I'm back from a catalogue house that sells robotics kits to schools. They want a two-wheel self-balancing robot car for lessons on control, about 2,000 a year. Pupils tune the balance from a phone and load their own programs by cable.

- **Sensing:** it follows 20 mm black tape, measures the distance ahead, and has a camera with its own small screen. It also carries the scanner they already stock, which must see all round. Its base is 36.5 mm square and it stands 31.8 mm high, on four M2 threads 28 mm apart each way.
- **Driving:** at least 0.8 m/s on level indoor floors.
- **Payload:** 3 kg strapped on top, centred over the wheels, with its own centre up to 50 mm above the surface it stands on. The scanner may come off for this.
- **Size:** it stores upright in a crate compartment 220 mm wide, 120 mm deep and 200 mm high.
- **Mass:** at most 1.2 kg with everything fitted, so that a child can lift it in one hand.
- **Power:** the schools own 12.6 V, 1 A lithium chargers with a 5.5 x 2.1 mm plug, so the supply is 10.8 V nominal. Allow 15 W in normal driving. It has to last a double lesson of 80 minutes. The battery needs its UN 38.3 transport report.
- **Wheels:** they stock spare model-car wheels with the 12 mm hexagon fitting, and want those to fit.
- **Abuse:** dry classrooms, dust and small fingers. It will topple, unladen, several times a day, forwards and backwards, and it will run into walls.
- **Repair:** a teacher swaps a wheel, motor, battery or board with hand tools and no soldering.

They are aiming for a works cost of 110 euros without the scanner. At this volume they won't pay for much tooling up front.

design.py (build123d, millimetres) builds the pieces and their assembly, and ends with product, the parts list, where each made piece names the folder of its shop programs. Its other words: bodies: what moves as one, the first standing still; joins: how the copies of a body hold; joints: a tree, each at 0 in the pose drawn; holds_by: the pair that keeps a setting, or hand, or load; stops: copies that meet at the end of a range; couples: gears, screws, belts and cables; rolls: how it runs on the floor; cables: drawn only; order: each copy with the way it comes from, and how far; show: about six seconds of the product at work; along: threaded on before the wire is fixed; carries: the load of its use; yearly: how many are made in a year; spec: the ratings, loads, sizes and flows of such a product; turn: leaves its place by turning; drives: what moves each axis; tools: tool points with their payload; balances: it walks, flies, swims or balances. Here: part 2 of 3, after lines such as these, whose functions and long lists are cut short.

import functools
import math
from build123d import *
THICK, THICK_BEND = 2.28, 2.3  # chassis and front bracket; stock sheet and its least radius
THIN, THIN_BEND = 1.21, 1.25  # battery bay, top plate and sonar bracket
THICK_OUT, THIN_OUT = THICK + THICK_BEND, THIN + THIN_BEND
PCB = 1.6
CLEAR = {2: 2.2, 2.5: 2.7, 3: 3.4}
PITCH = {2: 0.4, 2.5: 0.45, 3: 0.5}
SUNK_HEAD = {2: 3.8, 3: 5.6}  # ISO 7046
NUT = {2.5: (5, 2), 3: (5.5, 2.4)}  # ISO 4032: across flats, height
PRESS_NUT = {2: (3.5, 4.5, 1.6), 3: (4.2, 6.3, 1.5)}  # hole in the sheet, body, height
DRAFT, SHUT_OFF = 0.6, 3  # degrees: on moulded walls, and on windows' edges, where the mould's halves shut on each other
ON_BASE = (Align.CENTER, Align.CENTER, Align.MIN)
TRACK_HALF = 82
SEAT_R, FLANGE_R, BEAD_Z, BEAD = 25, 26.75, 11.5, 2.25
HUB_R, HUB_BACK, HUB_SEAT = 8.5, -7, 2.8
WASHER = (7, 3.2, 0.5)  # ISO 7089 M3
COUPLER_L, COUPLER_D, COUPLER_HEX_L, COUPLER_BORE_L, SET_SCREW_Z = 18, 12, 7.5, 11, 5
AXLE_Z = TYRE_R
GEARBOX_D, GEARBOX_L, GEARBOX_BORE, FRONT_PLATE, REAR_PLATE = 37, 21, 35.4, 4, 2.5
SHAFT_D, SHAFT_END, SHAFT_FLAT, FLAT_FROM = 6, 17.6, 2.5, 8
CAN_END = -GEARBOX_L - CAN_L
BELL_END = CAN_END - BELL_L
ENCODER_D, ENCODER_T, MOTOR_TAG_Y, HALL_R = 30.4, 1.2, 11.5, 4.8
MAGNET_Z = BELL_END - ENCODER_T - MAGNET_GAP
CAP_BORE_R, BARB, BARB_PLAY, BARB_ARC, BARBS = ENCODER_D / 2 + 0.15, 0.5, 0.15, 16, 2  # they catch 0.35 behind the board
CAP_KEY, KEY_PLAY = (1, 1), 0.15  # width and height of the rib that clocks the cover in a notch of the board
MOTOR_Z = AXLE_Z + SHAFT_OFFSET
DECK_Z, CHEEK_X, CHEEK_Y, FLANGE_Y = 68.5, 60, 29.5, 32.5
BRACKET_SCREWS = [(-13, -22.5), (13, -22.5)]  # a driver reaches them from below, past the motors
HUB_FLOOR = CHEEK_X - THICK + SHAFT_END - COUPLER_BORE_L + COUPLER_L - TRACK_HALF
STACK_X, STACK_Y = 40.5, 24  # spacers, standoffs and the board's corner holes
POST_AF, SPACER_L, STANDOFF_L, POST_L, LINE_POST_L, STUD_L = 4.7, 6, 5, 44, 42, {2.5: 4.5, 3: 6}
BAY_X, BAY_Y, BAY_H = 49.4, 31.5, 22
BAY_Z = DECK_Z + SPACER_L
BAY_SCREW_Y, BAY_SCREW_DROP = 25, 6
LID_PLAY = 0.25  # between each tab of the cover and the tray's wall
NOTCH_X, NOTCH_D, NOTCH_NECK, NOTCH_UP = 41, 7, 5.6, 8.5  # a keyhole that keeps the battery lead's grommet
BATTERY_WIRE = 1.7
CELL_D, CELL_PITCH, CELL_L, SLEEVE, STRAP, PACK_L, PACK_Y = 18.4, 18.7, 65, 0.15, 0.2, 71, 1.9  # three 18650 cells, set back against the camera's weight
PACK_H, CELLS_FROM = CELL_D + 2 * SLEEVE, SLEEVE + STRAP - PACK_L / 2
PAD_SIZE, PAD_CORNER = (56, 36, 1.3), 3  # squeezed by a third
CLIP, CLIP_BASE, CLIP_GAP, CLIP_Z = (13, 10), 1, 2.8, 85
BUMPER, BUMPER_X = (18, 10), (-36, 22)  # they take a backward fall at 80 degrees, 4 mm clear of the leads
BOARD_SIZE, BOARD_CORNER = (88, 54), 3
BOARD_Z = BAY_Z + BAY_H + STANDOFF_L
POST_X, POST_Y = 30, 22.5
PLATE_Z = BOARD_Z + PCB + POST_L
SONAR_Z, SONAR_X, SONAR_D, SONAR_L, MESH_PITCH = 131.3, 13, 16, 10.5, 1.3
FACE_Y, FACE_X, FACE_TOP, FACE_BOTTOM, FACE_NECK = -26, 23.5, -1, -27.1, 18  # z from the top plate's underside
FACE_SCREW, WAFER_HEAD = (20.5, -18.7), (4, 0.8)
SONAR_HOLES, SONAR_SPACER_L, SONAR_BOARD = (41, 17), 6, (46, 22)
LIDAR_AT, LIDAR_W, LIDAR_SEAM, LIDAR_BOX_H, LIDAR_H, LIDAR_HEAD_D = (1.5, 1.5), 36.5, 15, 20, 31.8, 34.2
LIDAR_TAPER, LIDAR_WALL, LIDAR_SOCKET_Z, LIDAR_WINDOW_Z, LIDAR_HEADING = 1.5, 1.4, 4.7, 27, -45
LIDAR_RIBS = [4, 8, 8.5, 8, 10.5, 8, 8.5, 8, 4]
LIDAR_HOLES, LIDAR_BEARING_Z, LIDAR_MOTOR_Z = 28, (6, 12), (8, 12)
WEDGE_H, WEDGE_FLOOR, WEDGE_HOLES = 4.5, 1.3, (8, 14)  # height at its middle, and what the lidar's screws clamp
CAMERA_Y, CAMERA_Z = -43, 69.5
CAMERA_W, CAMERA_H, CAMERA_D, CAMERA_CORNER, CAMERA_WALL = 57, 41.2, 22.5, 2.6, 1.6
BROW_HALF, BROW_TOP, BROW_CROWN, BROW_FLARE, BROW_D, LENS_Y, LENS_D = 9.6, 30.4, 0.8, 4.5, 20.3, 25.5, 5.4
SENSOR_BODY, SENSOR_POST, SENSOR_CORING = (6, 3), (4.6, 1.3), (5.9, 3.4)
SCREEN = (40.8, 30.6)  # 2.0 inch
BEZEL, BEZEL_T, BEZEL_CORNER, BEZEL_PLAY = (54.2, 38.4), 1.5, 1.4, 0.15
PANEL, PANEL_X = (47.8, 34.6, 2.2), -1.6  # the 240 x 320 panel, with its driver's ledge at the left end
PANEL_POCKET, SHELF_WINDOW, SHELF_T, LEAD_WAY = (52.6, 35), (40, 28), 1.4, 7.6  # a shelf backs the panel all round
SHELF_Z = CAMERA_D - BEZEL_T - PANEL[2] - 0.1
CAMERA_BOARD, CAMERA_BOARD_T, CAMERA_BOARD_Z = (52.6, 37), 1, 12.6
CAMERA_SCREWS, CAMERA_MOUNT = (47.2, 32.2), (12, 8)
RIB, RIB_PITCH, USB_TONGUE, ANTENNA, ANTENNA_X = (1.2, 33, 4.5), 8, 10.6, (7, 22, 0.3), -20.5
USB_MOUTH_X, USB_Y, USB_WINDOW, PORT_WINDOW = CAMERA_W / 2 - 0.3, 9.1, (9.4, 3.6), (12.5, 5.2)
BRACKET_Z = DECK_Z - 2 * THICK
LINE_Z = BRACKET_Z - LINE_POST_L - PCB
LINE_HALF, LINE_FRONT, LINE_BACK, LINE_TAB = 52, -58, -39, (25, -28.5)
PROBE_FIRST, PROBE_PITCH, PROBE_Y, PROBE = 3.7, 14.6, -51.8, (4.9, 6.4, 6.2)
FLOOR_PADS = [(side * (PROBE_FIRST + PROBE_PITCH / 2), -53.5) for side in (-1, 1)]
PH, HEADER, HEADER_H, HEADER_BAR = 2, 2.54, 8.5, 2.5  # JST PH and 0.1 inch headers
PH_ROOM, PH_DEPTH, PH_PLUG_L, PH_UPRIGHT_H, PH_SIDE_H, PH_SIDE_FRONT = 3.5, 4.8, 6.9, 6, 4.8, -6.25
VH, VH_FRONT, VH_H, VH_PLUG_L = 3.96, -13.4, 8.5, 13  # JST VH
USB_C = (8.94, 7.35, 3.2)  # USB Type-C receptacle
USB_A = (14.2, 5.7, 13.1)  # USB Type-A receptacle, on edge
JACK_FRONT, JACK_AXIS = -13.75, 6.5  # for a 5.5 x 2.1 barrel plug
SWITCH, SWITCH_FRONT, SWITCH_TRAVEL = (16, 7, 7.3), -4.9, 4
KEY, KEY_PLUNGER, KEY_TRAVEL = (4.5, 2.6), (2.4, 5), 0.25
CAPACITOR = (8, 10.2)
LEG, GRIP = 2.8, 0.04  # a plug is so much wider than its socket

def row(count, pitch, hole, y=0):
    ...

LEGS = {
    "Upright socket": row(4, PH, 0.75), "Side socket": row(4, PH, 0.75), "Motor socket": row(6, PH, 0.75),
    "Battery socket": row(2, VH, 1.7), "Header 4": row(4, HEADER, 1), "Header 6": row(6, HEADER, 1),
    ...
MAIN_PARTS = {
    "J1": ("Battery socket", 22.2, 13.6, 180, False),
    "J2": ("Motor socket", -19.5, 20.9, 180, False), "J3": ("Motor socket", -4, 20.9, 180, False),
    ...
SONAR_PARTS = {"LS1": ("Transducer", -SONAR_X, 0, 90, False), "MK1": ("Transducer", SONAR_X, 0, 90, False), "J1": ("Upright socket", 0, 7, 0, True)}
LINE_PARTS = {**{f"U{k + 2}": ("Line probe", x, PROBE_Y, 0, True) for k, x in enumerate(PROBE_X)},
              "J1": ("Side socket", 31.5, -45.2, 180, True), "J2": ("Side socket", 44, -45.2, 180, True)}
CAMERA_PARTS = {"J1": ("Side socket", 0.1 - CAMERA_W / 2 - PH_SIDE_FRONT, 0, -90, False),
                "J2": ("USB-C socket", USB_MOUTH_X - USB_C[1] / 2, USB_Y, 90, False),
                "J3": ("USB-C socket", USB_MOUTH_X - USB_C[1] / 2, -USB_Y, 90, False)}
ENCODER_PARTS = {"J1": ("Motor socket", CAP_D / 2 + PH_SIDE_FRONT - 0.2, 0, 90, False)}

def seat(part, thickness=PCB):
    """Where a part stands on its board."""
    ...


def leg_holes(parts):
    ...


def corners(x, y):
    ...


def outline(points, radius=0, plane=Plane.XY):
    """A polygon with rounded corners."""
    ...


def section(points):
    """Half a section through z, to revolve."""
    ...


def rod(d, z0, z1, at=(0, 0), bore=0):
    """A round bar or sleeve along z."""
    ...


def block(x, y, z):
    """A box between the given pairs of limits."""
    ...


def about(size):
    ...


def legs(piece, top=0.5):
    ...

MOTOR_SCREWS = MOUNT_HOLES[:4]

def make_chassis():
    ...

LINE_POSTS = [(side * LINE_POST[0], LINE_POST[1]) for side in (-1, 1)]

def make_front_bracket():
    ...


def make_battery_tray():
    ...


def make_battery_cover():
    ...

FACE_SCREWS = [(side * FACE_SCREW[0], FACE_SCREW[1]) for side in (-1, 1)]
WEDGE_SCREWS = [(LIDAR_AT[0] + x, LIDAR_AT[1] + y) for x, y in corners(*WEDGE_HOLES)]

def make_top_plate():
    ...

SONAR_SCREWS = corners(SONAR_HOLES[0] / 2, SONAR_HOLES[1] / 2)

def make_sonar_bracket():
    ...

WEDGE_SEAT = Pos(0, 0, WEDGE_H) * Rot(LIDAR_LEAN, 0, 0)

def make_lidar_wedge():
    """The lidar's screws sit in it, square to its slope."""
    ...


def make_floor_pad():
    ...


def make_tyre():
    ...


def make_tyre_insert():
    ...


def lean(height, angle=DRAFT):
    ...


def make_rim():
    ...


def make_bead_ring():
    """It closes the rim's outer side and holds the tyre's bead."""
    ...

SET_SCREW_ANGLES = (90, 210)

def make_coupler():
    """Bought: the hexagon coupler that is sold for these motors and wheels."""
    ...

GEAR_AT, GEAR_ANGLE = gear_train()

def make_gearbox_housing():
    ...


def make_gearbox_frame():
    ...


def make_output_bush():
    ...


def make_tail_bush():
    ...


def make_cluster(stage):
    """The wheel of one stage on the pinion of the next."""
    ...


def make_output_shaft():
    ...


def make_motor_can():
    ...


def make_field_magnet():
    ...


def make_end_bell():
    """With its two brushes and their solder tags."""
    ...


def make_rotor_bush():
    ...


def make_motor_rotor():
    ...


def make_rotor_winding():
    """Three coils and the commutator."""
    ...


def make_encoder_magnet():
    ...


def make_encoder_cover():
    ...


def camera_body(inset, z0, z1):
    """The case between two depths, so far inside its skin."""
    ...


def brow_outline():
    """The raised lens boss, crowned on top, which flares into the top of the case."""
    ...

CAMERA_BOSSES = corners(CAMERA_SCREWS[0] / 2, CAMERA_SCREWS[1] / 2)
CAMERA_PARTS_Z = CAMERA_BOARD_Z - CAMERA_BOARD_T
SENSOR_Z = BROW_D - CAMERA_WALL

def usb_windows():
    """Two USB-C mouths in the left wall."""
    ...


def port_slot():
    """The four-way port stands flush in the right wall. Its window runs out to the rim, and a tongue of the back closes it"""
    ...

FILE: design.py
def screen_pocket():
    """From the front: the bezel's recess, the panel's pocket with two stops, and the shelf's window with the way for the flat lead."""
    seat, lead_end = CAMERA_D - BEZEL_T, -PANEL_POCKET[0] / 2 + 0.1
    with BuildPart() as pocket:
        with BuildSketch(Plane.XY.offset(seat)):
            RectangleRounded(BEZEL[0] + 2 * BEZEL_PLAY, BEZEL[1] + 2 * BEZEL_PLAY, BEZEL_CORNER + BEZEL_PLAY)
        extrude(amount=BEZEL_T, taper=-DRAFT)
        with BuildSketch(Plane.XY.offset(SHELF_Z)):
            Rectangle(*PANEL_POCKET)
            with Locations((PANEL_X + PANEL[0] / 2 + BEZEL_PLAY, 0)), GridLocations(0, PANEL[1] / 2, 1, 2):
                Rectangle(6, 1.2, align=(Align.MIN, Align.CENTER), mode=Mode.SUBTRACT)
        extrude(amount=seat - SHELF_Z, taper=-DRAFT)
        with BuildSketch(Plane.XY.offset(SHELF_Z - SHELF_T)):
            RectangleRounded(*SHELF_WINDOW, 2)
            with Locations((lead_end, 0)):
                Rectangle(10, LEAD_WAY, align=(Align.MIN, Align.CENTER))
        extrude(amount=SHELF_T, taper=-DRAFT)
    return pocket.part


@functools.cache
def camera_room():
    """The hollow behind the screen's shelf, with its screw pads and the ribs beside the image sensor left standing."""
    front = SHELF_Z - SHELF_T
    with BuildPart() as room:
        add(camera_body(CAMERA_WALL, CAMERA_WALL, front))
        fillet(room.edges().group_by(Axis.Z)[-1], 0.5)
        with BuildSketch(Plane.XY.offset(CAMERA_WALL)):
            with Locations((0, BROW_TOP - CAMERA_WALL)):
                RectangleRounded(2 * (BROW_HALF - CAMERA_WALL), 14, 1, align=(Align.CENTER, Align.MAX))
        extrude(amount=front - CAMERA_WALL, taper=DRAFT)
        for x, width in [(0, SENSOR_BODY[0] + 2 * BEZEL_PLAY)] + [(side * SENSOR_CORING[0], SENSOR_CORING[1]) for side in (-1, 1)]:
            with BuildSketch(Plane.XY.offset(front)):
                with Locations((x, LENS_Y - 1.2)):
                    RectangleRounded(width, 8.6, 0.3)
            extrude(amount=SENSOR_Z - front, taper=DRAFT)
        with BuildSketch(Plane.XY.offset(CAMERA_WALL)):  # the wall is thin where the USB sockets slide in
            with Locations((0.95 - CAMERA_W / 2, 0)), GridLocations(0, 2 * USB_Y, 1, 2):
                Rectangle(3, USB_TONGUE + 0.6, align=(Align.MIN, Align.CENTER))
        extrude(amount=CAMERA_BOARD_Z - CAMERA_WALL, taper=DRAFT)
        with BuildSketch(Plane.XY.offset(CAMERA_BOARD_Z)):
            with Locations(*corners(CAMERA_SCREWS[0] / 2 + 2, CAMERA_SCREWS[1] / 2 + 2)):
                RectangleRounded(8, 8, 2)
        extrude(amount=CAMERA_D - CAMERA_BOARD_Z, taper=-DRAFT, mode=Mode.SUBTRACT)
        with Locations(*[(*at, CAMERA_BOARD_Z) for at in CAMERA_BOSSES]):
            Cone(0.9, 0.82, SHELF_Z - CAMERA_BOARD_Z, align=ON_BASE)
    return room.part


@functools.cache
def make_camera_shell():
    with BuildPart() as brow:
        with BuildSketch(Plane.XY.offset(CAMERA_WALL)):
            add(brow_outline())
        extrude(amount=BROW_D - CAMERA_WALL)
        draft(brow.faces().filter_by(Plane.XY, reverse=True), Plane.XY.offset(CAMERA_WALL), DRAFT)
        fillet(brow.edges().group_by(Axis.Z)[-1].filter_by(lambda edge: edge.center().Y > CAMERA_H / 2), 0.5)
    with BuildPart() as shell:
        add(camera_body(0, CAMERA_WALL, CAMERA_D))
        fillet(shell.edges().group_by(Axis.Z)[-1], 0.5)
        add(brow.part)
        add(camera_room(), mode=Mode.SUBTRACT)
        add(screen_pocket(), mode=Mode.SUBTRACT)
        add(rod(LENS_D + 0.2, SENSOR_Z, BROW_D, (0, LENS_Y)), mode=Mode.SUBTRACT)
        add([*usb_windows(), port_slot()], mode=Mode.SUBTRACT)
    return shell.part


def bezel_outline():
    with BuildSketch() as bezel:
        RectangleRounded(*BEZEL, BEZEL_CORNER)
        Rectangle(SCREEN[0] + 2 * BEZEL_PLAY, SCREEN[1] + 2 * BEZEL_PLAY, mode=Mode.SUBTRACT)
    return bezel.sketch


def make_camera_bezel():
    with BuildPart() as bezel:
        extrude(bezel_outline(), BEZEL_T)
    return bezel.part


CAMERA_INSERTS = [(side * CAMERA_MOUNT[0], CAMERA_MOUNT[1]) for side in (-1, 1)]


@functools.cache
def make_camera_back():
    lip = CAMERA_WALL + 0.15
    with BuildPart() as back:
        with BuildSketch():
            RectangleRounded(CAMERA_W, CAMERA_H, CAMERA_CORNER)
            add(brow_outline())
        extrude(amount=CAMERA_WALL)
        with BuildSketch(Plane.XY.offset(CAMERA_WALL)):  # lips that centre it in the shell
            with Locations((lip + 0.5 - CAMERA_W / 2, 0)):
                Rectangle(1, 7)
            with Locations((CAMERA_W / 2 - lip - 0.5, 0)), GridLocations(0, 20, 1, 2):
                Rectangle(1, 4)
            with GridLocations(28, CAMERA_H - 2 * lip - 1, 2, 2):
                Rectangle(8, 1)
        extrude(amount=1.5, taper=1)
        with BuildSketch(Plane.XY.offset(CAMERA_WALL)):  # ribs carry a knock from the inserts to the rim
            with GridLocations(RIB_PITCH, 0, 4, 1):
                Rectangle(*RIB[:2])
        extrude(amount=RIB[2], taper=DRAFT)
        for rise in (0, CAMERA_PARTS_Z - PORT_WINDOW[1] - CAMERA_WALL):  # the tongue under the port, whose edges lean with the window's
            with BuildSketch(Plane.XY.offset(CAMERA_WALL + rise)):
                with Locations(((CAMERA_W - CAMERA_WALL) / 2, 0)):
                    Rectangle(CAMERA_WALL - 2 * lean(rise, 1), PORT_WINDOW[0] - 0.3 - 2 * lean(rise, SHUT_OFF))
        loft(ruled=True)
        with BuildSketch(Plane.XY.offset(CAMERA_WALL)):  # a post takes a push on the lens
            with Locations((0, LENS_Y)):
                Rectangle(*SENSOR_POST)
                Rectangle(*SENSOR_POST, rotation=90)
        extrude(amount=SENSOR_Z - SENSOR_BODY[1] - CAMERA_WALL, taper=DRAFT)
        for at in CAMERA_BOSSES:
            with Locations((*at, CAMERA_WALL)):
                Cone(2.42, 2.3, CAMERA_PARTS_Z - CAMERA_WALL, align=ON_BASE)
            with Locations(at):
                Cone(1.32, 1.2, CAMERA_PARTS_Z, align=ON_BASE, mode=Mode.SUBTRACT)
        for at in CAMERA_INSERTS:
            with Locations((*at, CAMERA_WALL)):
                Cone(3.8, 3.7, 4.8, align=ON_BASE)
            with Locations(at):
                Cone(2.02, 1.97, 5, align=ON_BASE, mode=Mode.SUBTRACT)
    return back.part


def make_antenna():
    return block(about(ANTENNA[0]), about(ANTENNA[1]), (0, ANTENNA[2]))


def make_screen():
    with BuildPart() as screen:
        add(Pos(PANEL_X, 0) * block(about(PANEL[0]), about(PANEL[1]), (0, PANEL[2])))
        add(block(about(SCREEN[0]), about(SCREEN[1]), (PANEL[2], PANEL[2] + BEZEL_T)))
    return screen.part


def make_image_sensor():
    with BuildPart() as sensor:
        add(block(about(SENSOR_BODY[0]), about(SENSOR_BODY[0]), (-SENSOR_BODY[1], 0)))
        add(rod(LENS_D, 0, CAMERA_WALL, bore=3.4))
    return sensor.part


def make_lens():
    with BuildPart() as lens:
        add(rod(3.4, 0, CAMERA_WALL - 0.2))
        fillet(lens.edges().group_by(Axis.Z)[-1], 0.9)
    return lens.part


# ================= Circuit boards
def make_board(shape, holes, parts, thickness=PCB):
    with BuildPart() as board:
        with BuildSketch():
            add(shape)
            for at, d in [*holes, *[((at.X, at.Y), d) for at, d in leg_holes(parts)]]:
                with Locations(at):
                    Circle(d / 2, mode=Mode.SUBTRACT)
        extrude(amount=thickness)
    return board.part


def rounded(size, radius):
    with BuildSketch() as sketch:
        RectangleRounded(*size, radius)
    return sketch.sketch


def main_outline():
    return rounded(BOARD_SIZE, BOARD_CORNER)


def sonar_outline():
    return rounded(SONAR_BOARD, 1.5)


def line_outline():
    half = [(LINE_HALF, LINE_FRONT), (LINE_HALF, LINE_BACK), (LINE_TAB[0], LINE_BACK), LINE_TAB]
    return outline(half + [(-x, y) for x, y in reversed(half)], 1.5)


def camera_outline():
    with BuildSketch() as board:
        RectangleRounded(*CAMERA_BOARD, 1.5)
        with Locations((USB_MOUTH_X - 1.3, 0)), GridLocations(0, 2 * USB_Y, 1, 2):  # tongues under the USB sockets
            RectangleRounded(4, USB_TONGUE, 0.5, align=(Align.MAX, Align.CENTER))
        with Locations((0, CAMERA_BOARD[1] / 2)):  # the way for the image sensor's lead
            RectangleRounded(15, 3, 1, mode=Mode.SUBTRACT)
        with Locations((CAMERA_BOARD[0] / 2, 0)):  # and for the screen's
            RectangleRounded(4.6, LEAD_WAY, 1, mode=Mode.SUBTRACT)
    return board.sketch


def encoder_outline():
    with BuildSketch() as board:
        Circle(ENCODER_D / 2)
        with Locations((-CAP_BORE_R, 0)):
            RectangleRounded(2 * CAP_KEY[1] + 6 * KEY_PLAY, CAP_KEY[0] + 2 * KEY_PLAY, 0.5, mode=Mode.SUBTRACT)
    return board.sketch


MAIN_HOLES = [(at, CLEAR[2.5]) for at in corners(STACK_X, STACK_Y) + corners(POST_X, POST_Y)]
SONAR_BOARD_HOLES = [(at, CLEAR[2]) for at in SONAR_SCREWS]
LINE_HOLES = [(at, 3.2) for at in LINE_POSTS]
CAMERA_HOLES = [(at, 2.4) for at in CAMERA_BOSSES]
ENCODER_HOLES = [((0, 0), 4)]
MOTOR_TAGS = [((0, side * MOTOR_TAG_Y), 1.6) for side in (-1, 1)]


def make_main_board():
    return make_board(main_outline(), MAIN_HOLES, MAIN_PARTS)


def make_sonar_board():
    return make_board(sonar_outline(), SONAR_BOARD_HOLES, SONAR_PARTS)


def make_line_board():
    return make_board(line_outline(), LINE_HOLES, LINE_PARTS)


def make_camera_board():
    return make_board(camera_outline(), CAMERA_HOLES, CAMERA_PARTS, CAMERA_BOARD_T)


def make_encoder_board():
    return make_board(encoder_outline(), ENCODER_HOLES + MOTOR_TAGS, ENCODER_PARTS, ENCODER_T)


# ================= Parts on the boards (bought)
def ph_width(ways):
    return PH * (ways - 1) + 3.9


def make_ph_plug(ways):
    """It stands on z = 0 in its socket, with a key on its +y side."""
    with BuildPart() as plug:
        add(block(about(ph_width(ways) - 1 + GRIP), about(PH_ROOM + GRIP), (0, PH_PLUG_L)))
        add(block(about(ph_width(ways)), about(PH_ROOM + 0.6), (PH_PLUG_L - 1, PH_PLUG_L)))
        add(block(about(PH * (ways - 2)), (0, PH_ROOM / 2 + 0.4), (1.5, PH_PLUG_L)))
        add([rod(0.5, 0, PH_DEPTH, (x, 0)) for x, _, _ in row(ways, PH, 0)], mode=Mode.SUBTRACT)
    return plug.part


def ph_mouth(ways):
    """The room that a socket leaves for its plug, round its contact pins."""
    with BuildPart() as mouth:
        add(block(about(ph_width(ways) - 1), about(PH_ROOM), (0, PH_DEPTH)))
        add(block(about(PH * (ways - 2) + 0.2), (0, PH_ROOM), (1.4, PH_DEPTH)))
        add([rod(0.5, 0, PH_DEPTH - 1, (x, 0)) for x, _, _ in row(ways, PH, 0)], mode=Mode.SUBTRACT)
    return mouth.part


UPRIGHT_MOUTH = Pos(0, -0.55, PH_UPRIGHT_H - PH_DEPTH)
SIDE_MOUTH = Pos(0, PH_SIDE_FRONT + PH_DEPTH, PH_SIDE_H / 2) * Rot(90, 0, 0)
BATTERY_MOUTH = Pos(0, VH_FRONT + 9, VH_H / 2) * Rot(90, 0, 0)


def make_upright_socket():
    with BuildPart() as socket:
        add(block(about(ph_width(4)), (-2.8, 1.7), (0, PH_UPRIGHT_H)))
        add(UPRIGHT_MOUTH * ph_mouth(4), mode=Mode.SUBTRACT)
        add(legs("Upright socket"))
    return socket.part


def make_side_socket(piece):
    ways = len(LEGS[piece])
    with BuildPart() as socket:
        add(block(about(ph_width(ways)), (PH_SIDE_FRONT, 1.35), (0, PH_SIDE_H)))
        add(SIDE_MOUTH * ph_mouth(ways), mode=Mode.SUBTRACT)
        add(block(about(ph_width(ways) - 1.6), (-0.6, 1.35), (0.6, PH_SIDE_H)), mode=Mode.SUBTRACT)
        add(legs(piece, PH_SIDE_H / 2))
    return socket.part


def make_battery_plug(grip=GRIP):
    with BuildPart() as plug:
        add(block(about(6.7 + grip), about(6.5 + grip), (0, VH_PLUG_L)))
        add(block(about(3), (0, 4.2), (1, VH_PLUG_L)))
    return plug.part


def make_battery_socket():
    with BuildPart() as socket:
        add(block(about(7.9), (VH_FRONT, 0.9), (0, VH_H)))
        add(BATTERY_MOUTH * make_battery_plug(0), mode=Mode.SUBTRACT)
        add(legs("Battery socket"))
    return socket.part


def header_pins(piece, z0, z1):
    return [rod(0.7, z0, z1, (x, y)) for x, y, _ in LEGS[piece]]


def make_header(piece):
    with BuildPart() as header:
        add(block(about(HEADER * len(LEGS[piece])), about(HEADER), (0, HEADER_H)))
        add(header_pins(piece, 2, HEADER_H), mode=Mode.SUBTRACT)
        add(legs(piece))
    return header.part


def make_debug_header():
    with BuildPart() as header:
        add(block(about(3 * HEADER), about(2 * HEADER), (0, HEADER_BAR)))
        add(legs("Debug header", HEADER_H))
    return header.part


def module_plug(piece):
    """The pin bar under a plug-in module; z = 0 is the top of its header."""
    with BuildPart() as bar:
        with GridLocations(HEADER, 0, len(LEGS[piece]), 1):
            with Locations((0, 0, HEADER_BAR / 2)):
                Box(HEADER - 0.5, HEADER, HEADER_BAR)
        add(block(about(HEADER * (len(LEGS[piece]) - 1)), about(1.6), (0, HEADER_BAR)))
        add(header_pins(piece, -6, HEADER_BAR + 2.2))
    return bar.part


def make_bluetooth_module():
    with BuildPart() as module:
        add(module_plug("Header 6"))
        add(block(about(15.4), (-1.6, 33.4), (HEADER_BAR, HEADER_BAR + 1.1)))
        add(block(about(13), (5.5, 32.5), (HEADER_BAR + 1.1, HEADER_BAR + 1.9)))
    return module.part


def make_bluetooth_shield():
    return block(about(11), (7, 24), (HEADER_BAR + 1.9, HEADER_BAR + 3.3))


def make_display_module():
    with BuildPart() as module:
        add(module_plug("Header 4"))
        add(block(about(27.3), (-25, 2), (HEADER_BAR, HEADER_BAR + 1.1)))
    return module.part


def make_display_glass():
    return block(about(26.5), (-22, -2.7), (HEADER_BAR + 1.1, HEADER_BAR + 2.6))


def make_usb_c_socket():
    width, depth, height = USB_C
    with BuildPart() as socket:
        with BuildSketch(Plane.XZ.offset(depth / 2)):
            with Locations((0, height / 2)):
                RectangleRounded(width, height, 1.3)
        extrude(amount=-depth)
        with BuildSketch(Plane.XZ.offset(depth / 2)):
            with Locations((0, height / 2)):
                RectangleRounded(8.34, 2.56, 1.1)
                Rectangle(6.7, 0.7, mode=Mode.SUBTRACT)
        extrude(amount=-6.2, mode=Mode.SUBTRACT)
    return socket.part


def usb_a_plug(grip):
    return block((USB_A[0] / 2 - 9, USB_A[0] / 2 + 0.8), about(5.1 + grip), (0.3 - grip / 2, USB_A[2] - 0.3 + grip / 2))


def make_usb_a_socket():
    with BuildPart() as socket:
        add(block(about(USB_A[0]), about(USB_A[1]), (0, USB_A[2])))
        fillet(socket.edges().filter_by(Axis.X).group_by(Axis.Z)[-1], 0.5)
        add(usb_a_plug(0), mode=Mode.SUBTRACT)
        with BuildSketch(Plane.XZ):  # the shell's spring tongues
            with Locations((3.6, USB_A[2] / 2)), GridLocations(0, 5, 1, 2):
                Rectangle(3.6, 2.4)
                with Locations((-0.3, 0)):
                    Rectangle(3.6, 1.6, mode=Mode.SUBTRACT)
        extrude(amount=USB_A[1], both=True, mode=Mode.SUBTRACT)
        add(legs("USB-A socket", 0.25))
    return socket.part


def make_receiver():
    with BuildPart() as receiver:
        add(block((USB_A[0] / 2 + 0.8, USB_A[0] / 2 + 9.3), about(6.4), (-0.1, USB_A[2] + 0.1)))
        fillet(receiver.edges(), 0.8)
        add(usb_a_plug(GRIP))
    return receiver.part


def make_charging_jack():
    with BuildPart() as jack:
        add(block((JACK_FRONT, JACK_FRONT + 3.5), about(9), (0, 11)))
        with BuildSketch(Plane.YZ.offset(JACK_FRONT)):
            Rectangle(9, JACK_AXIS, align=(Align.CENTER, Align.MIN))
            with Locations((0, JACK_AXIS)):
                Circle(4.1)
        extrude(amount=14.2)
        with BuildSketch(Plane.YZ.offset(JACK_FRONT)):
            with Locations((0, JACK_AXIS)):
                Circle(3.15)
                Circle(1, mode=Mode.SUBTRACT)
        extrude(amount=9.5, mode=Mode.SUBTRACT)
        add(legs("Charging jack", 2))
    return jack.part


def make_power_switch():
    width, depth, height = SWITCH
    with BuildPart() as switch:
        add(block(about(width), (SWITCH_FRONT, SWITCH_FRONT + depth), (0, height)))
        add(block(about(width - 0.8), (SWITCH_FRONT + 0.4, SWITCH_FRONT + 3), (1.2, height - 1.2)), mode=Mode.SUBTRACT)
        add(block(about(width - 5.6), (SWITCH_FRONT, SWITCH_FRONT + 1), (1.7, height - 1.7)), mode=Mode.SUBTRACT)
        add(legs("Power switch"))
    return switch.part


def make_switch_slider():
    width, _, height = SWITCH
    with BuildPart() as slider:
        add(block((0.4 - width / 2, width / 2 - 0.4 - SWITCH_TRAVEL), (SWITCH_FRONT + 0.45, SWITCH_FRONT + 2.95), (1.25, height - 1.25)))
        add(block((-4, 0), (SWITCH_FRONT - 2.5, SWITCH_FRONT + 0.45), (1.8, height - 1.8)))
        with Locations((-2, SWITCH_FRONT - 2.5, height / 2)), GridLocations(1.1, 0, 3, 1):
            Box(0.4, 0.5, height, mode=Mode.SUBTRACT)
    return slider.part


def make_key():
    width, height = KEY
    with BuildPart() as key:
        add(block(about(width), about(width), (0, height)))
        with GridLocations(width - 1.2, width - 1.2, 2, 2):  # the studs that hold its lid
            Cylinder(0.35, height + 0.3, align=ON_BASE)
        add(rod(KEY_PLUNGER[0] + 0.1, height - 1, height), mode=Mode.SUBTRACT)
        add(rod(KEY_PLUNGER[0] + 0.9, height - 0.9 - KEY_TRAVEL, height - 0.4), mode=Mode.SUBTRACT)
        add(legs("Key", 1))
    return key.part


def make_key_plunger():
    with BuildPart() as plunger:
        add(rod(KEY_PLUNGER[0], KEY[1] - 0.4, KEY_PLUNGER[1]))
        fillet(plunger.edges().group_by(Axis.Z)[-1], 0.3)
        add(rod(KEY_PLUNGER[0] + 0.8, KEY[1] - 0.9, KEY[1] - 0.4))
    return plunger.part


def make_bulk_capacitor():
    with BuildPart() as can:
        add(rod(CAPACITOR[0], 0, CAPACITOR[1]))
        fillet(can.edges().group_by(Axis.Z)[-1], 0.5)
        add(rod(CAPACITOR[0], 1.5, 2.3, bore=CAPACITOR[0] - 0.6), mode=Mode.SUBTRACT)
        add(legs("Bulk capacitor"))
    return can.part


def make_transducer():
    r = SONAR_D / 2
    with BuildPart() as can:
        revolve(section([(4.2, 0), (r, 0), (r, SONAR_L - 0.3), (r - 0.3, SONAR_L), (r - 1.3, SONAR_L), (r - 1.3, SONAR_L - 0.5),
                         (r - 0.5, SONAR_L - 0.5), (r - 0.5, 0.8), (4.2, 0.8)]), Axis.Z)
        with BuildSketch(Plane.XY.offset(SONAR_L - 0.7)):
            for angle in (45, -45):
                with Locations(Rot(0, 0, angle)), GridLocations(MESH_PITCH, 0, 10, 1):
                    Rectangle(0.12, SONAR_D)
            Circle(r - 0.3, mode=Mode.INTERSECT)
        extrude(amount=0.12)
        add(legs("Transducer"))
    return can.part


def make_resonator():
    """The transducer's translucent cone, which the colour lamp behind it lights."""
    r = SONAR_D / 2 - 0.5
    with BuildPart() as cone:
        revolve(section([(0, 6), (r - 1, 6), (r - 1, 0.8), (r, 0.8), (r, SONAR_L - 1.2), (r - 1, SONAR_L - 1.2), (1, 7), (0, 7)]), Axis.Z)
    return cone.part


def make_line_probe():
    with BuildPart() as probe:
        add(block(about(PROBE[0]), about(PROBE[1]), (0, PROBE[2])))
        add([rod(2.4, PROBE[2] - 0.8, PROBE[2], (0, y)) for y in (-1.4, 1.4)], mode=Mode.SUBTRACT)
        with Locations((0, 0, 2)), GridLocations(PROBE[0], 0, 2, 1):
            Box(0.6, 2, 4, mode=Mode.SUBTRACT)
        add(legs("Line probe"))
    return probe.part


# ================= Lidar (bought
def lidar_box(inset, z0, z1):
    inset += z0 * math.tan(math.radians(LIDAR_TAPER))
    with BuildPart() as box:
        with BuildSketch(Plane.XY.offset(z0)):
            RectangleRounded(LIDAR_W - 2 * inset, LIDAR_W - 2 * inset, 3 - inset)
        extrude(amount=z1 - z0, taper=LIDAR_TAPER)
    return box.part


LIDAR_PORT = block((0.3 - LIDAR_W / 2, 6 - LIDAR_W / 2), about(9), (LIDAR_SOCKET_Z - 2, LIDAR_SOCKET_Z + 2))


def make_lidar_base():
    with BuildPart() as base:
        add(lidar_box(0, 0, LIDAR_SEAM - 0.3))
        add(lidar_box(0.3, LIDAR_SEAM - 0.3, LIDAR_SEAM))
        add(lidar_box(LIDAR_WALL, LIDAR_WALL, LIDAR_SEAM), mode=Mode.SUBTRACT)
        add(rod(10, LIDAR_WALL, LIDAR_BEARING_Z[1] + 3, bore=7))
        for at in corners(LIDAR_HOLES / 2, LIDAR_HOLES / 2):
            add(rod(4.6, LIDAR_WALL, 7, at))
            add(rod(2, 0, 5.5, at), mode=Mode.SUBTRACT)  # M2
        add(Pos(-1, 0, 0) * LIDAR_PORT, mode=Mode.SUBTRACT)
        for k, height in enumerate(LIDAR_RIBS):
            x = 2 * (k - len(LIDAR_RIBS) // 2)
            add(block((x - 0.4, x + 0.4), (-LIDAR_W / 2, 0.5 - LIDAR_W / 2), (0, height)), mode=Mode.SUBTRACT)
    return base.part


def make_lidar_lid():
    with BuildPart() as lid:
        add(lidar_box(0, LIDAR_SEAM, LIDAR_BOX_H))
        fillet(lid.edges().group_by(Axis.Z)[-1], 0.5)
        add(lidar_box(LIDAR_WALL, LIDAR_SEAM, LIDAR_BOX_H - LIDAR_WALL), mode=Mode.SUBTRACT)
        add(rod(28, LIDAR_SEAM, LIDAR_BOX_H), mode=Mode.SUBTRACT)
    return lid.part


def make_lidar_board():
    with BuildPart() as board:
        with BuildSketch(Plane.XY.offset(LIDAR_WALL + 0.3)):
            Rectangle(32, 22)
            Rectangle(22, 32)
            Circle(5, mode=Mode.SUBTRACT)
        extrude(amount=1)
        add([block((x - 2.5, x + 2.5), (y - 2.5, y + 2.5), (LIDAR_WALL + 1.3, LIDAR_WALL + 2.3)) for x, y in ((11, 0), (0, 11), (0, -11))])
    return board.part


def make_lidar_plug(grip=GRIP):
    """JST ZH, four ways."""
    return block((-2 - LIDAR_W / 2, 4.5 - LIDAR_W / 2), about(7.6 + grip), (LIDAR_SOCKET_Z - 1.4 - grip / 2, LIDAR_SOCKET_Z + 1.4 + grip / 2))


def make_lidar_socket():
    with BuildPart() as socket:
        add(LIDAR_PORT)
        add(make_lidar_plug(0), mode=Mode.SUBTRACT)
    return socket.part


def make_lidar_stator():
    with BuildPart() as stator:
        with BuildSketch(Plane.XY.offset(LIDAR_MOTOR_Z[0])):
            Circle(6.2)
            with PolarLocations(7.4, 9):
                Rectangle(3.4, 3)
            with PolarLocations(9.3, 9):
                Rectangle(0.8, 5)
            Circle(5, mode=Mode.SUBTRACT)
        extrude(amount=LIDAR_MOTOR_Z[1] - LIDAR_MOTOR_Z[0])
    return stator.part


def make_lidar_bearing():
    """Outer ring and balls of a 683 bearing."""
    with BuildPart() as bearing:
        add(rod(7, 0, 3, bore=5.8))
        with Locations((0, 0, 1.5)), PolarLocations(2.6, 7):
            Sphere(0.5)
    return bearing.part


def make_lidar_race():
    return rod(4.15, 0, 3, bore=3)


def make_lidar_rotor():
    """Shaft, magnet bell and the table that carries the optics."""
    top = LIDAR_BEARING_Z[1] + 3
    with BuildPart() as rotor:
        revolve(section([(0, LIDAR_BEARING_Z[0] - 0.8), (2, LIDAR_BEARING_Z[0] - 0.8), (2, LIDAR_BEARING_Z[0]), (1.5, LIDAR_BEARING_Z[0]), (1.5, top), (2, top),
                         (2, top + 0.8), (10.3, top + 0.8), (10.3, LIDAR_MOTOR_Z[0]), (12, LIDAR_MOTOR_Z[0]), (12, top + 0.8), (15.5, top + 0.8), (15.5, top + 2),
                         (13.5, top + 2), (13.5, LIDAR_BOX_H + 0.4), (LIDAR_HEAD_D / 2 - 1.2, LIDAR_BOX_H + 0.4), (LIDAR_HEAD_D / 2 - 1.2, LIDAR_BOX_H + 1.4),
                         (12.3, LIDAR_BOX_H + 1.4), (12.3, top + 2), (0, top + 2)]), Axis.Z)
        add(block((-8, -6.8), about(20), (top + 2, LIDAR_H - 2.5)))
    return rotor.part


def make_lidar_head():
    r, low = LIDAR_HEAD_D / 2, LIDAR_BOX_H + 0.4
    with BuildPart() as head:
        revolve(section([(r - 1.2, low), (r, low), (r - 0.2, LIDAR_H), (0, LIDAR_H), (0, LIDAR_H - 1.2), (r - 1.4, LIDAR_H - 1.2), (r - 1.2, low + 1)]), Axis.Z)
        fillet(head.edges().group_by(Axis.Z)[-1], 0.5)
        with BuildSketch(Plane.YZ.offset(r - 4)):
            with Locations((0, LIDAR_WINDOW_Z)):
                SlotOverall(8, 2)
        extrude(amount=5, mode=Mode.SUBTRACT)
    return head.part


def make_lidar_optics():
    """The laser's and the receiver's lens barrels."""
    with BuildPart() as optics:
        add(block((-6.8, 4), about(12), (LIDAR_WINDOW_Z - 3, LIDAR_WINDOW_Z + 2.5)))
        with BuildSketch(Plane.YZ.offset(4)):
            with Locations((-2.3, LIDAR_WINDOW_Z), (2.3, LIDAR_WINDOW_Z)):
                Circle(2)
        extrude(amount=10.8)
    return optics.part


# ================= Battery pack (bought
def make_cell():
    with BuildPart() as cell:
        revolve(section([(0, 0), (8.8, 0), (CELL_D / 2, 0.5), (CELL_D / 2, 63.3), (8.8, 63.8), (3.3, 63.8), (3.3, CELL_L), (0, CELL_L)]), Axis.Z)
    return cell.part


def make_pack_sleeve():
    with BuildPart() as sleeve:
        with BuildSketch(Plane.YZ):
            SlotCenterToCenter(2 * CELL_PITCH, PACK_H)
        extrude(amount=PACK_L / 2, both=True)
        with BuildSketch(Plane.YZ):
            SlotCenterToCenter(2 * CELL_PITCH, CELL_D)
        extrude(amount=PACK_L / 2 - SLEEVE, both=True, mode=Mode.SUBTRACT)
        with BuildSketch(Plane.YZ):
            SlotCenterToCenter(2 * CELL_PITCH, 4)
        extrude(amount=PACK_L / 2, both=True, mode=Mode.SUBTRACT)
    return sleeve.part


def make_cell_strap():
    return block((0, STRAP), about(CELL_PITCH + 7), about(7))


def make_protection_board():
    start = CELLS_FROM + CELL_L + STRAP
    with BuildPart() as board:
        add(block((start, start + 1.6), about(46), about(14)))
        add([block((start + 1.6, PACK_L / 2 - SLEEVE), (y - 2.5, y + 2.5), about(6)) for y in (-15, -5, 5, 15)])
    return board.part


def make_battery_pad():
    with BuildPart() as pad:
        extrude(rounded(PAD_SIZE[:2], PAD_CORNER), PAD_SIZE[2])
    return pad.part


def make_grommet():
    with BuildPart() as grommet:
        add(rod(NOTCH_D + 3, -1.2, THIN + 1.2, bore=2 * BATTERY_WIRE))
        add(rod(NOTCH_D + 4, 0, THIN, bore=NOTCH_D), mode=Mode.SUBTRACT)
    return grommet.part


def make_cable_clip():
    """Flat leads pass along y, and are slid in under its lip."""
    width, length = CLIP
    top = CLIP_BASE + CLIP_GAP
    with BuildPart() as clip:
        add(block(about(width), about(length), (0, top + 1)))
        add(block((1 - width / 2, width / 2 - 1.5), about(length), (CLIP_BASE, top)), mode=Mode.SUBTRACT)
        add(block((-width / 2, 0), about(length), (CLIP_BASE, CLIP_BASE + 1)), mode=Mode.SUBTRACT)
    return clip.part


def make_bumper():
    with BuildPart() as bumper:
        revolve(section([(0, 0), (BUMPER[0] / 2, 0), (0.42 * BUMPER[0], -BUMPER[1]), (0, -BUMPER[1])]), Axis.Z)
    return bumper.part


# ================= Fasteners
def make_screw(d, length, head, width, height):
    """head: "pan" and "sunk" with a cross recess, "button" with a hexagon socket."""
    top = 0 if head == "sunk" else height
    with BuildPart() as screw:
        with BuildSketch(Plane.XZ):
            with BuildLine():
                shank = [(0, top), (0, -length), (0.38 * d, -length), (d / 2, 0.12 * d - length)]
                if head == "sunk":
                    Polyline(*shank, (d / 2, (d - width) / 2), (width / 2, 0), close=True)
                else:
                    rim, flat = (0.42 * height, 0.3 * width) if head == "pan" else (0.15 * height, 0.2 * width)
                    Polyline((flat, top), *shank, (d / 2, 0), (width / 2, 0), (width / 2, rim))
                    RadiusArc((width / 2, rim), (flat, top), -0.45 * width)
            make_face()
        revolve(axis=Axis.Z)
        with BuildSketch(Plane.XY.offset(top)):
            if head == "button":
                RegularPolygon(0.32 * d, 6, major_radius=False)
            else:
                Rectangle(0.5 * width, 0.2 * d)
                Rectangle(0.2 * d, 0.5 * width)
        extrude(amount=-0.33 * d, mode=Mode.SUBTRACT)
    return screw.part


def make_set_screw():
    with BuildPart() as screw:
        add(rod(3, -3, 0))
        chamfer(screw.edges().group_by(Axis.Z)[0], 0.35)
        with BuildSketch():
            RegularPolygon(0.75, 6, major_radius=False)
        extrude(amount=-1.2, mode=Mode.SUBTRACT)
    return screw.part


def make_nut(d):
    r, height = NUT[d][0] / 2, NUT[d][1]
    with BuildPart() as nut:
        with BuildSketch():
            RegularPolygon(r, 6, major_radius=False)
        extrude(amount=height)
        revolve(section([(d / 2, 0), (r, 0), (r + 0.5, 0.3), (r + 0.5, height - 0.3), (r, height), (d / 2, height)]), Axis.Z, mode=Mode.INTERSECT)
    return nut.part


def make_press_nut(d):
    """Its body stands on z = 0, and its serrated shank is squeezed into the sheet below."""
    hole, body, height = PRESS_NUT[d]
    with BuildPart() as nut:
        add(rod(body, 0, height, bore=d))
        add(rod(hole + 0.02, -0.9, 0, bore=d))
    return nut.part


def make_washer():
    return rod(WASHER[0], 0, WASHER[2], bore=WASHER[1])


def tapped_depth(length):
    """A short standoff has full thread over half its length; the rest holds the tap's lead, the drill's point and the stud's root."""
    return min(length / 2, 8)


def make_standoff(d, length):
    """Hexagonal, with a stud below z = 0 and a tapped hole on top."""
    with BuildPart() as standoff:
        with BuildSketch():
            RegularPolygon(POST_AF / 2, 6, major_radius=False, rotation=30)
        extrude(amount=length)
        add(rod(d, -STUD_L[d], 0))
        chamfer(standoff.edges().group_by(Axis.Z)[0], 0.3)
        core, floor = (d - PITCH[d]) / 2, length - tapped_depth(length)
        revolve(section([(0, length), (d / 2, length), (d / 2, floor), (core, floor), (core, floor - 1), (0, floor - 1 - 0.6 * core)]), Axis.Z, mode=Mode.SUBTRACT)
    return standoff.part


def make_sonar_spacer():
    with BuildPart() as spacer:
        with BuildSketch():
            RegularPolygon(1.5, 6, major_radius=False)
            Circle(1, mode=Mode.SUBTRACT)  # M2
        extrude(amount=SONAR_SPACER_L)
    return spacer.part


def make_insert():
    return rod(4, -4, 0, bore=3)


# ================= Places
FLIP = Rot(0, 180, 0)
SIDES = [Rot(0, 0, 0), Rot(0, 0, 180)]  # right, left
OUTWARD = Plane((0, 0, 0), x_dir=(0, 1, 0), z_dir=(1, 0, 0)).location
FORWARD = Plane.XZ.location

MOTORS = [side * Pos(CHEEK_X - THICK, 0, MOTOR_Z) * OUTWARD for side in SIDES]
WHEELS = [side * Pos(TRACK_HALF, 0, AXLE_Z) * OUTWARD for side in SIDES]
COUPLERS = [wheel * Pos(0, 0, HUB_FLOOR - COUPLER_L) for wheel in WHEELS]
ENCODERS = [motor * Pos(0, 0, BELL_END) * FLIP for motor in MOTORS]
MAIN = Pos(0, 0, BOARD_Z)
SONAR_FACE = Pos(0, FACE_Y, SONAR_Z) * FORWARD
SONAR = SONAR_FACE * Pos(0, 0, -THIN - SONAR_SPACER_L - PCB)
LINE = Pos(0, 0, LINE_Z)
CAMERA = Pos(0, CAMERA_Y, CAMERA_Z) * FORWARD
CAMERA_PCB = CAMERA * Pos(0, 0, CAMERA_BOARD_Z) * FLIP
WEDGE = Pos(*LIDAR_AT, PLATE_Z + THIN)
LIDAR = WEDGE * WEDGE_SEAT
BAY_SCREWS = [side * Pos(BAY_X, y, BAY_Z + BAY_H - BAY_SCREW_DROP) * OUTWARD for side in SIDES for y in (-BAY_SCREW_Y, BAY_SCREW_Y)]
CLIPS = [Pos(0, -BAY_Y, CLIP_Z) * FORWARD * Rot(0, 0, 90)] + [Pos(MAIN_PARTS[ref][1], BAY_Y, CLIP_Z) * SIDES[1] * FORWARD for ref in ("J3", "J2")]
BUMPERS = [Pos(x, BAY_Y, BAY_Z + (BAY_H - THIN_OUT) / 2) * FORWARD for x in BUMPER_X]
LIDAR_TURNED = LIDAR * Rot(0, 0, LIDAR_HEADING)
PACK = Pos(0, PACK_Y, BAY_Z + THIN + PACK_H / 2)
BOARDS = {"Main board-1": (MAIN, MAIN_PARTS, PCB), "Sonar board-1": (SONAR, SONAR_PARTS, PCB), "Line board-1": (LINE, LINE_PARTS, PCB),
          "Camera board-1": (CAMERA_PCB, CAMERA_PARTS, CAMERA_BOARD_T), "Encoder board-1": (ENCODERS[0], ENCODER_PARTS, ENCODER_T),
          "Encoder board-2": (ENCODERS[1], ENCODER_PARTS, ENCODER_T)}


def soldered_parts():
    """The copy's name and place of each part, by its board and reference."""
    found, count = {}, {}
    for board, (place, parts, thickness) in BOARDS.items():
        for ref, part in parts.items():
            count[part[0]] = count.get(part[0], 0) + 1
            found[board, ref] = (f"{part[0]}-{count[part[0]]}", place * seat(part, thickness))
    return found


SOLDERED = soldered_parts()


def places(piece):
    return [place for copy, place in SOLDERED.values() if copy.rpartition("-")[0] == piece]


def on_main(ref):
    return SOLDERED["Main board-1", ref][1]


def gears(index):
    return [motor * Pos(*GEAR_AT[index]) * Rot(0, 0, GEAR_ANGLE[index]) for motor in MOTORS]


# Sockets that hold a plug, in the order of the plugs' copies
SENSOR_PORTS = [("Main board-1", "J4"), ("Main board-1", "J5"), ("Main board-1", "J6"), ("Main board-1", "J7"),
                ("Line board-1", "J1"), ("Camera board-1", "J1"), ("Sonar board-1", "J1")]
MOTOR_PORTS = [("Encoder board-1", "J1"), ("Encoder board-2", "J1"), ("Main board-1", "J3"), ("Main board-1", "J2")]
SENSOR_PLUGS, MOTOR_PLUGS = [[SOLDERED[port][1] * (UPRIGHT_MOUTH if "Upright" in SOLDERED[port][0] else SIDE_MOUTH) for port in ports]
                             for ports in (SENSOR_PORTS, MOTOR_PORTS)]
BATTERY_PLUG = on_main("J1") * BATTERY_MOUTH

if __name__ == "__main__":
    def copies(shape, where):
        return [place * shape for place in where]

    sunk_m2, pan_m2 = make_screw(2, 4, "sunk", SUNK_HEAD[2], 0), make_screw(2, 4, "pan", 4, 1.6)
    button_m3x4, button_m3x6 = make_screw(3, 4, "button", 5.7, 1.65), make_screw(3, 6, "button", 5.7, 1.65)
    stack, posts = corners(STACK_X, STACK_Y), corners(POST_X, POST_Y)
    assembly = Compound(children=[
        Pos(0, 0, DECK_Z) * make_chassis(),  # Chassis-1
        *copies(make_gearbox_housing(), MOTORS),  # Gearbox housing
        *copies(make_gearbox_frame(), MOTORS),  # Gearbox frame
        *copies(make_output_bush(), gears(4)),  # Output bush
        *copies(make_tail_bush(), gears(4)),  # Tail bush
        *copies(make_output_shaft(), gears(4)),  # Output shaft
        *copies(make_cluster(0), gears(1)),  # First gear
        *copies(make_cluster(1), gears(2)),  # Second gear
        *copies(make_cluster(2), gears(3)),  # Third gear
        *copies(make_motor_can(), MOTORS),  # Motor can
        *copies(make_field_magnet(), [motor * Rot(0, 0, a) for motor in MOTORS for a in (-65, 115)]),  # Field magnet
        *copies(make_end_bell(), MOTORS),  # End bell
        *copies(make_rotor_bush(), [motor * Pos(0, 0, z) for motor in MOTORS for z in (-GEARBOX_L, BELL_END)]),  # Rotor bush
        *copies(make_motor_rotor(), gears(0)),  # Motor rotor
        *copies(make_rotor_winding(), gears(0)),  # Rotor winding
        *copies(make_encoder_board(), ENCODERS),  # Encoder board
        *copies(make_encoder_magnet(), [motor * Pos(0, 0, MAGNET_Z) for motor in MOTORS]),  # Encoder magnet
        *copies(make_encoder_cover(), [motor * Pos(0, 0, CAN_END) * FLIP for motor in MOTORS]),  # Encoder cover
        *copies(make_screw(3, 6, "sunk", SUNK_HEAD[3], 0), [motor * Pos(*at, THICK) for motor in MOTORS for at in MOTOR_SCREWS]),  # Motor screw
        *copies(make_coupler(), COUPLERS),  # Coupler
        *copies(make_set_screw(), [coupler * Rot(0, 0, a) * Pos(r + 3, 0, SET_SCREW_Z) * Rot(0, 90, 0) for coupler in COUPLERS
                                   for a, r in zip(SET_SCREW_ANGLES, (SHAFT_FLAT, SHAFT_D / 2 - 0.01))]),  # Set screw
        *copies(make_rim(), WHEELS),  # Rim
        *copies(make_bead_ring(), [wheel * Pos(0, 0, BEAD_Z) for wheel in WHEELS]),  # Bead ring
        *copies(make_tyre(), WHEELS),  # Tyre
        *copies(make_tyre_insert(), WHEELS),  # Tyre insert
        *copies(make_washer(), [wheel * Pos(0, 0, HUB_SEAT) for wheel in WHEELS]),  # Wheel washer
        *copies(make_screw(3, 8, "pan", 5.6, 2.4), [wheel * Pos(0, 0, HUB_SEAT + WASHER[2]) for wheel in WHEELS]),  # Wheel screw
        *copies(make_standoff(3, SPACER_L), [Pos(*at, DECK_Z) for at in stack]),  # Bay spacer
        *copies(make_nut(3), [Pos(*at, DECK_Z - THICK) * FLIP for at in stack] + [Pos(*at, BRACKET_Z + THICK) for at in LINE_POSTS]),  # Stud nut
        Pos(0, 0, BAY_Z) * make_battery_tray(),  # Battery tray-1
        *copies(button_m3x4, [Pos(*at, BAY_Z + THIN) for at in stack]),  # Tray screw
        PACK * make_pack_sleeve(),  # Pack sleeve-1
        *copies(make_cell(), [PACK * Pos(CELLS_FROM + CELL_L * (k == 0), k * CELL_PITCH, 0) * Rot(0, 90 if k else -90, 0) for k in (-1, 0, 1)]),  # Cell
        *copies(make_cell_strap(), [PACK * Pos(CELLS_FROM - STRAP, -CELL_PITCH / 2, 0), PACK * Pos(CELLS_FROM + CELL_L, CELL_PITCH / 2, 0)]),  # Cell strap
        PACK * make_protection_board(),  # Protection board-1
        Pos(0, PACK_Y, BAY_Z + BAY_H - THIN - PAD_SIZE[2]) * make_battery_pad(),  # Battery pad-1
        Pos(0, 0, BAY_Z + BAY_H) * make_battery_cover(),  # Battery cover-1
        Pos(NOTCH_X, BAY_Y, BAY_Z + NOTCH_UP) * FORWARD * make_grommet(),  # Grommet-1
        *copies(sunk_m2, BAY_SCREWS),  # Bay screw
        *copies(make_press_nut(2), [screw * Pos(0, 0, -2 * THIN - LID_PLAY) * FLIP for screw in BAY_SCREWS] + [Pos(*at, PLATE_Z - THIN) * FLIP for at in FACE_SCREWS]),  # Press nut
        *copies(make_cable_clip(), CLIPS),  # Cable clip
        *copies(make_bumper(), BUMPERS),  # Bumper
        *copies(make_standoff(2.5, STANDOFF_L), [Pos(*at, BAY_Z + BAY_H) for at in stack]),  # Board standoff
        *copies(make_nut(2.5), [Pos(*at, BAY_Z + BAY_H - THIN) * FLIP for at in stack] + [Pos(*at, BOARD_Z) * FLIP for at in posts]),  # Nut
        MAIN * make_main_board(),  # Main board-1
        *copies(make_screw(2.5, 4, "button", 4.7, 1.4), [Pos(*at, BOARD_Z + PCB) for at in stack]),  # Board screw
        *copies(make_standoff(2.5, POST_L), [Pos(*at, BOARD_Z + PCB) for at in posts]),  # Tall post
        *copies(make_upright_socket(), places("Upright socket")),  # Upright socket
        *copies(make_side_socket("Side socket"), places("Side socket")),  # Side socket
        *copies(make_side_socket("Motor socket"), places("Motor socket")),  # Motor socket
        on_main("J1") * make_battery_socket(),  # Battery socket-1
        *copies(make_header("Header 4"), places("Header 4")),  # Header 4
        on_main("J10") * make_header("Header 6"),  # Header 6-1
        on_main("J13") * make_debug_header(),  # Debug header-1
        *copies(make_usb_c_socket(), places("USB-C socket")),  # USB-C socket
        on_main("J15") * make_usb_a_socket(),  # USB-A socket-1
        on_main("J15") * make_receiver(),  # Receiver-1
        on_main("J16") * make_charging_jack(),  # Charging jack-1
        on_main("SW1") * make_power_switch(),  # Power switch-1
        on_main("SW1") * Pos(SWITCH_TRAVEL, 0, 0) * make_switch_slider(),  # Switch slider-1
        on_main("SW2") * make_key(),  # Key-1
        on_main("SW2") * make_key_plunger(),  # Key plunger-1
        on_main("C1") * make_bulk_capacitor(),  # Bulk capacitor-1
        on_main("J10") * Pos(0, 0, HEADER_H) * make_bluetooth_module(),  # Bluetooth module-1
        on_main("J10") * Pos(0, 0, HEADER_H) * make_bluetooth_shield(),  # Bluetooth shield-1
        on_main("J11") * Pos(0, 0, HEADER_H) * make_display_module(),  # Display module-1
        on_main("J11") * Pos(0, 0, HEADER_H) * make_display_glass(),  # Display glass-1
        Pos(0, 0, PLATE_Z) * make_top_plate(),  # Top plate-1
        *copies(make_screw(2.5, 6, "button", 4.7, 1.4), [Pos(*at, PLATE_Z + THIN) for at in posts]),  # Plate screw
        Pos(0, 0, PLATE_Z) * make_sonar_bracket(),  # Sonar bracket-1
        *copies(make_screw(2, 4, "pan", *WAFER_HEAD), [Pos(*at, PLATE_Z + THIN) for at in FACE_SCREWS]),  # Face screw
        SONAR * make_sonar_board(),  # Sonar board-1
        *copies(make_sonar_spacer(), [SONAR * Pos(*at, PCB) for at in SONAR_SCREWS]),  # Sonar spacer
        *copies(pan_m2, [SONAR_FACE * Pos(*at) for at in SONAR_SCREWS] + [SONAR * Pos(*at) * FLIP for at in SONAR_SCREWS]),  # Sonar screw
        *copies(make_transducer(), places("Transducer")),  # Transducer
        *copies(make_resonator(), places("Transducer")),  # Resonator
        LIDAR * make_lidar_base(),  # Lidar base-1
        LIDAR * make_lidar_lid(),  # Lidar lid-1
        LIDAR * make_lidar_board(),  # Lidar board-1
        LIDAR * make_lidar_socket(),  # Lidar socket-1
        LIDAR * make_lidar_stator(),  # Lidar stator-1
        *copies(make_lidar_bearing(), [LIDAR * Pos(0, 0, z) for z in LIDAR_BEARING_Z]),  # Lidar bearing
        *copies(make_lidar_race(), [LIDAR * Pos(0, 0, z) for z in LIDAR_BEARING_Z]),  # Lidar race
        LIDAR_TURNED * make_lidar_rotor(),  # Lidar rotor-1
        LIDAR_TURNED * make_lidar_optics(),  # Lidar optics-1
        LIDAR_TURNED * make_lidar_head(),  # Lidar head-1
        *copies(make_screw(2, 6, "pan", 4, 1.6), [LIDAR * Pos(*at, -WEDGE_FLOOR) * FLIP for at in corners(LIDAR_HOLES / 2, LIDAR_HOLES / 2)]),  # Lidar screw
        WEDGE * make_lidar_wedge(),  # Lidar wedge-1
        *copies(pan_m2, [Pos(*at, PLATE_Z) * FLIP for at in WEDGE_SCREWS]),  # Wedge screw
        Pos(0, 0, BRACKET_Z) * make_front_bracket(),  # Front bracket-1
        *copies(button_m3x6, [Pos(*at, BRACKET_Z) * FLIP for at in BRACKET_SCREWS]),  # Bracket screw
        *copies(make_press_nut(3), [Pos(*at, DECK_Z) for at in BRACKET_SCREWS]),  # Clinch nut
        CAMERA * make_camera_shell(),  # Camera shell-1
        CAMERA * make_camera_back(),  # Camera back-1
        CAMERA_PCB * make_camera_board(),  # Camera board-1
        CAMERA * Pos(ANTENNA_X, 0, CAMERA_WALL) * make_antenna(),  # Antenna-1
        CAMERA * Pos(0, 0, SHELF_Z) * make_screen(),  # Screen-1
        CAMERA * Pos(0, 0, CAMERA_D - BEZEL_T) * make_camera_bezel(),  # Camera bezel-1
        CAMERA * Pos(0, LENS_Y, SENSOR_Z) * make_image_sensor(),  # Image sensor-1
        CAMERA * Pos(0, LENS_Y, SENSOR_Z) * make_lens(),  # Lens-1
        *copies(make_screw(2.2, 18, "pan", 4.2, 1.8), [CAMERA * Pos(*at) * FLIP for at in CAMERA_BOSSES]),  # Case screw
        *copies(make_insert(), [CAMERA * Pos(*at) * FLIP for at in CAMERA_INSERTS]),  # Insert
        *copies(button_m3x6, [CAMERA * Pos(*at, -THICK) * FLIP for at in CAMERA_INSERTS]),  # Camera screw
        *copies(make_standoff(3, LINE_POST_L), [Pos(*at, BRACKET_Z) * FLIP for at in LINE_POSTS]),  # Line post
        LINE * make_line_board(),  # Line board-1
        *copies(make_line_probe(), places("Line probe")),  # Line probe
        *copies(make_floor_pad(), [LINE * Pos(*at) * FLIP for at in FLOOR_PADS]),  # Floor pad
        *copies(button_m3x6, [LINE * Pos(*at) * FLIP for at in LINE_POSTS]),  # Line screw
        *copies(make_ph_plug(4), SENSOR_PLUGS),  # Sensor plug
        *copies(make_ph_plug(6), MOTOR_PLUGS),  # Motor plug
        BATTERY_PLUG * make_battery_plug(),  # Battery plug-1
        LIDAR * make_lidar_plug(),  # Lidar plug-1
    ])

# ================= Product
UP, DOWN, LEFT, RIGHT, FRONT, BACK = [0, 0, 1], [0, 0, -1], [-1, 0, 0], [1, 0, 0], [0, -1, 0], [0, 1, 0]
GEAR_MOTOR = "JGB37-520 gear motor 12 V 4.3 W 366 rpm with 30:1 spur gearbox"
LIDAR_UNIT = "360 degree time-of-flight lidar 5 V 1 W with brushless motor"
PACK_UNIT = "lithium-ion battery pack 3S 18650 10.8 V 2550 mAh 6 A with protection board and thermistor"
SWITCH_UNIT, KEY_UNIT = "right-angle slide switch 30 V 6 A", "tactile switch 4.5 x 4.5 x 5, 12 V 50 mA"
# The bridges chop at a tenth of 3.3 V over their shunts. The motor's constant follows from its 366 rpm at 12 V, and four spur stages pass 75%.
PACK_VOLTS, MOTOR_VOLTS, MOTOR_RPM, GEAR_EFFICIENCY, SHUNT_OHMS = 10.8, 12, 366, 0.75, 0.18
PEAK_AMPS = 3.3 / (10 * SHUNT_OHMS)
PEAK_TORQUE = round(PEAK_AMPS * MOTOR_VOLTS / (MOTOR_RPM * math.pi / 30) * GEAR_EFFICIENCY, 2)
WHEEL_SPEED = round(6 * MOTOR_RPM * PACK_VOLTS / MOTOR_VOLTS)
PAYLOAD_KG = 3
BLUETOOTH_UNIT, DISPLAY_UNIT = "Bluetooth serial module 5 V 0.1 W", "0.96 inch OLED display module 3.3 V 0.1 W"
SONAR_UNIT, SENSOR_UNIT = "ultrasonic transducer 40 kHz 16 mm", "2 megapixel image sensor with lens and flat lead"
ANODISED, BLACK, WHITE = "#262628 anodised", "#1e1e20 plastic", "white plastic"


def names(piece, *numbers):
    return [f"{piece}-{n}" for n in numbers]


def every(piece, count):
    return names(piece, *range(1, count + 1))


def made(piece, material, finish, **more):
    return {piece: {"folder": piece.lower().replace(" ", "_"), "material": material, "finish": finish, **more}}


def bought(piece, name, material, finish, grams, **more):
    return {piece: {"bought": name, "material": material, "finish": finish, "grams": grams, **more}}


def standard(piece, name, finish="blackened steel"):
    return {piece: {"bought": name, "finish": finish}}


def thread(d, z0, z1, at=(0, 0), male=False):
    return {"male": male, "d": d, "pitch": PITCH[d], "from": [*at, z0], "to": [*at, z1]}


def sunk_screw(piece, d, length, grams):
    return bought(piece, f"ISO 7046 countersunk cross-recess screw M{d}x{length}", "steel", "blackened steel", grams,
                  threads=[thread(d, (d - SUNK_HEAD[d]) / 2, -length, male=True)])


def standoff(piece, d, length, grams, material="brass"):
    return bought(piece, f"hexagon standoff M{d} x {length}, male-female", material, "#222224 paint", grams,
                  threads=[thread(d, 0, -STUD_L[d], male=True), thread(d, length, length - tapped_depth(length))])


def point(place, *offset):
    return [round(v, 3) for v in (place * Pos(*offset)).position]


def way(place, *direction):
    return [round(b - a, 3) for a, b in zip(point(place, 0, 0, 0), point(place, *direction))]


def out_of(plug, length=PH_PLUG_L):
    return point(plug, 0, 0, length), way(plug, 0, 0, 1)


def into(plug, length=PH_PLUG_L):
    return point(plug, 0, 0, length), way(plug, 0, 0, -1)


def cable(d, *through, finish="black rubber"):
    return {"d": d, "finish": finish, "through": [["frame", list(at), list(direction)] for at, direction in through]}


def through_clip(index, height):
    return [(point(CLIPS[index], 0, y, CLIP_BASE + height), way(CLIPS[index], 0, 1, 0)) for y in about(CLIP[1] + 2)]


def flat_lead(*through):
    return cable(0.2, *[(point(CAMERA, *at), way(CAMERA, *direction)) for at, direction in through], finish="#b87818 plastic")
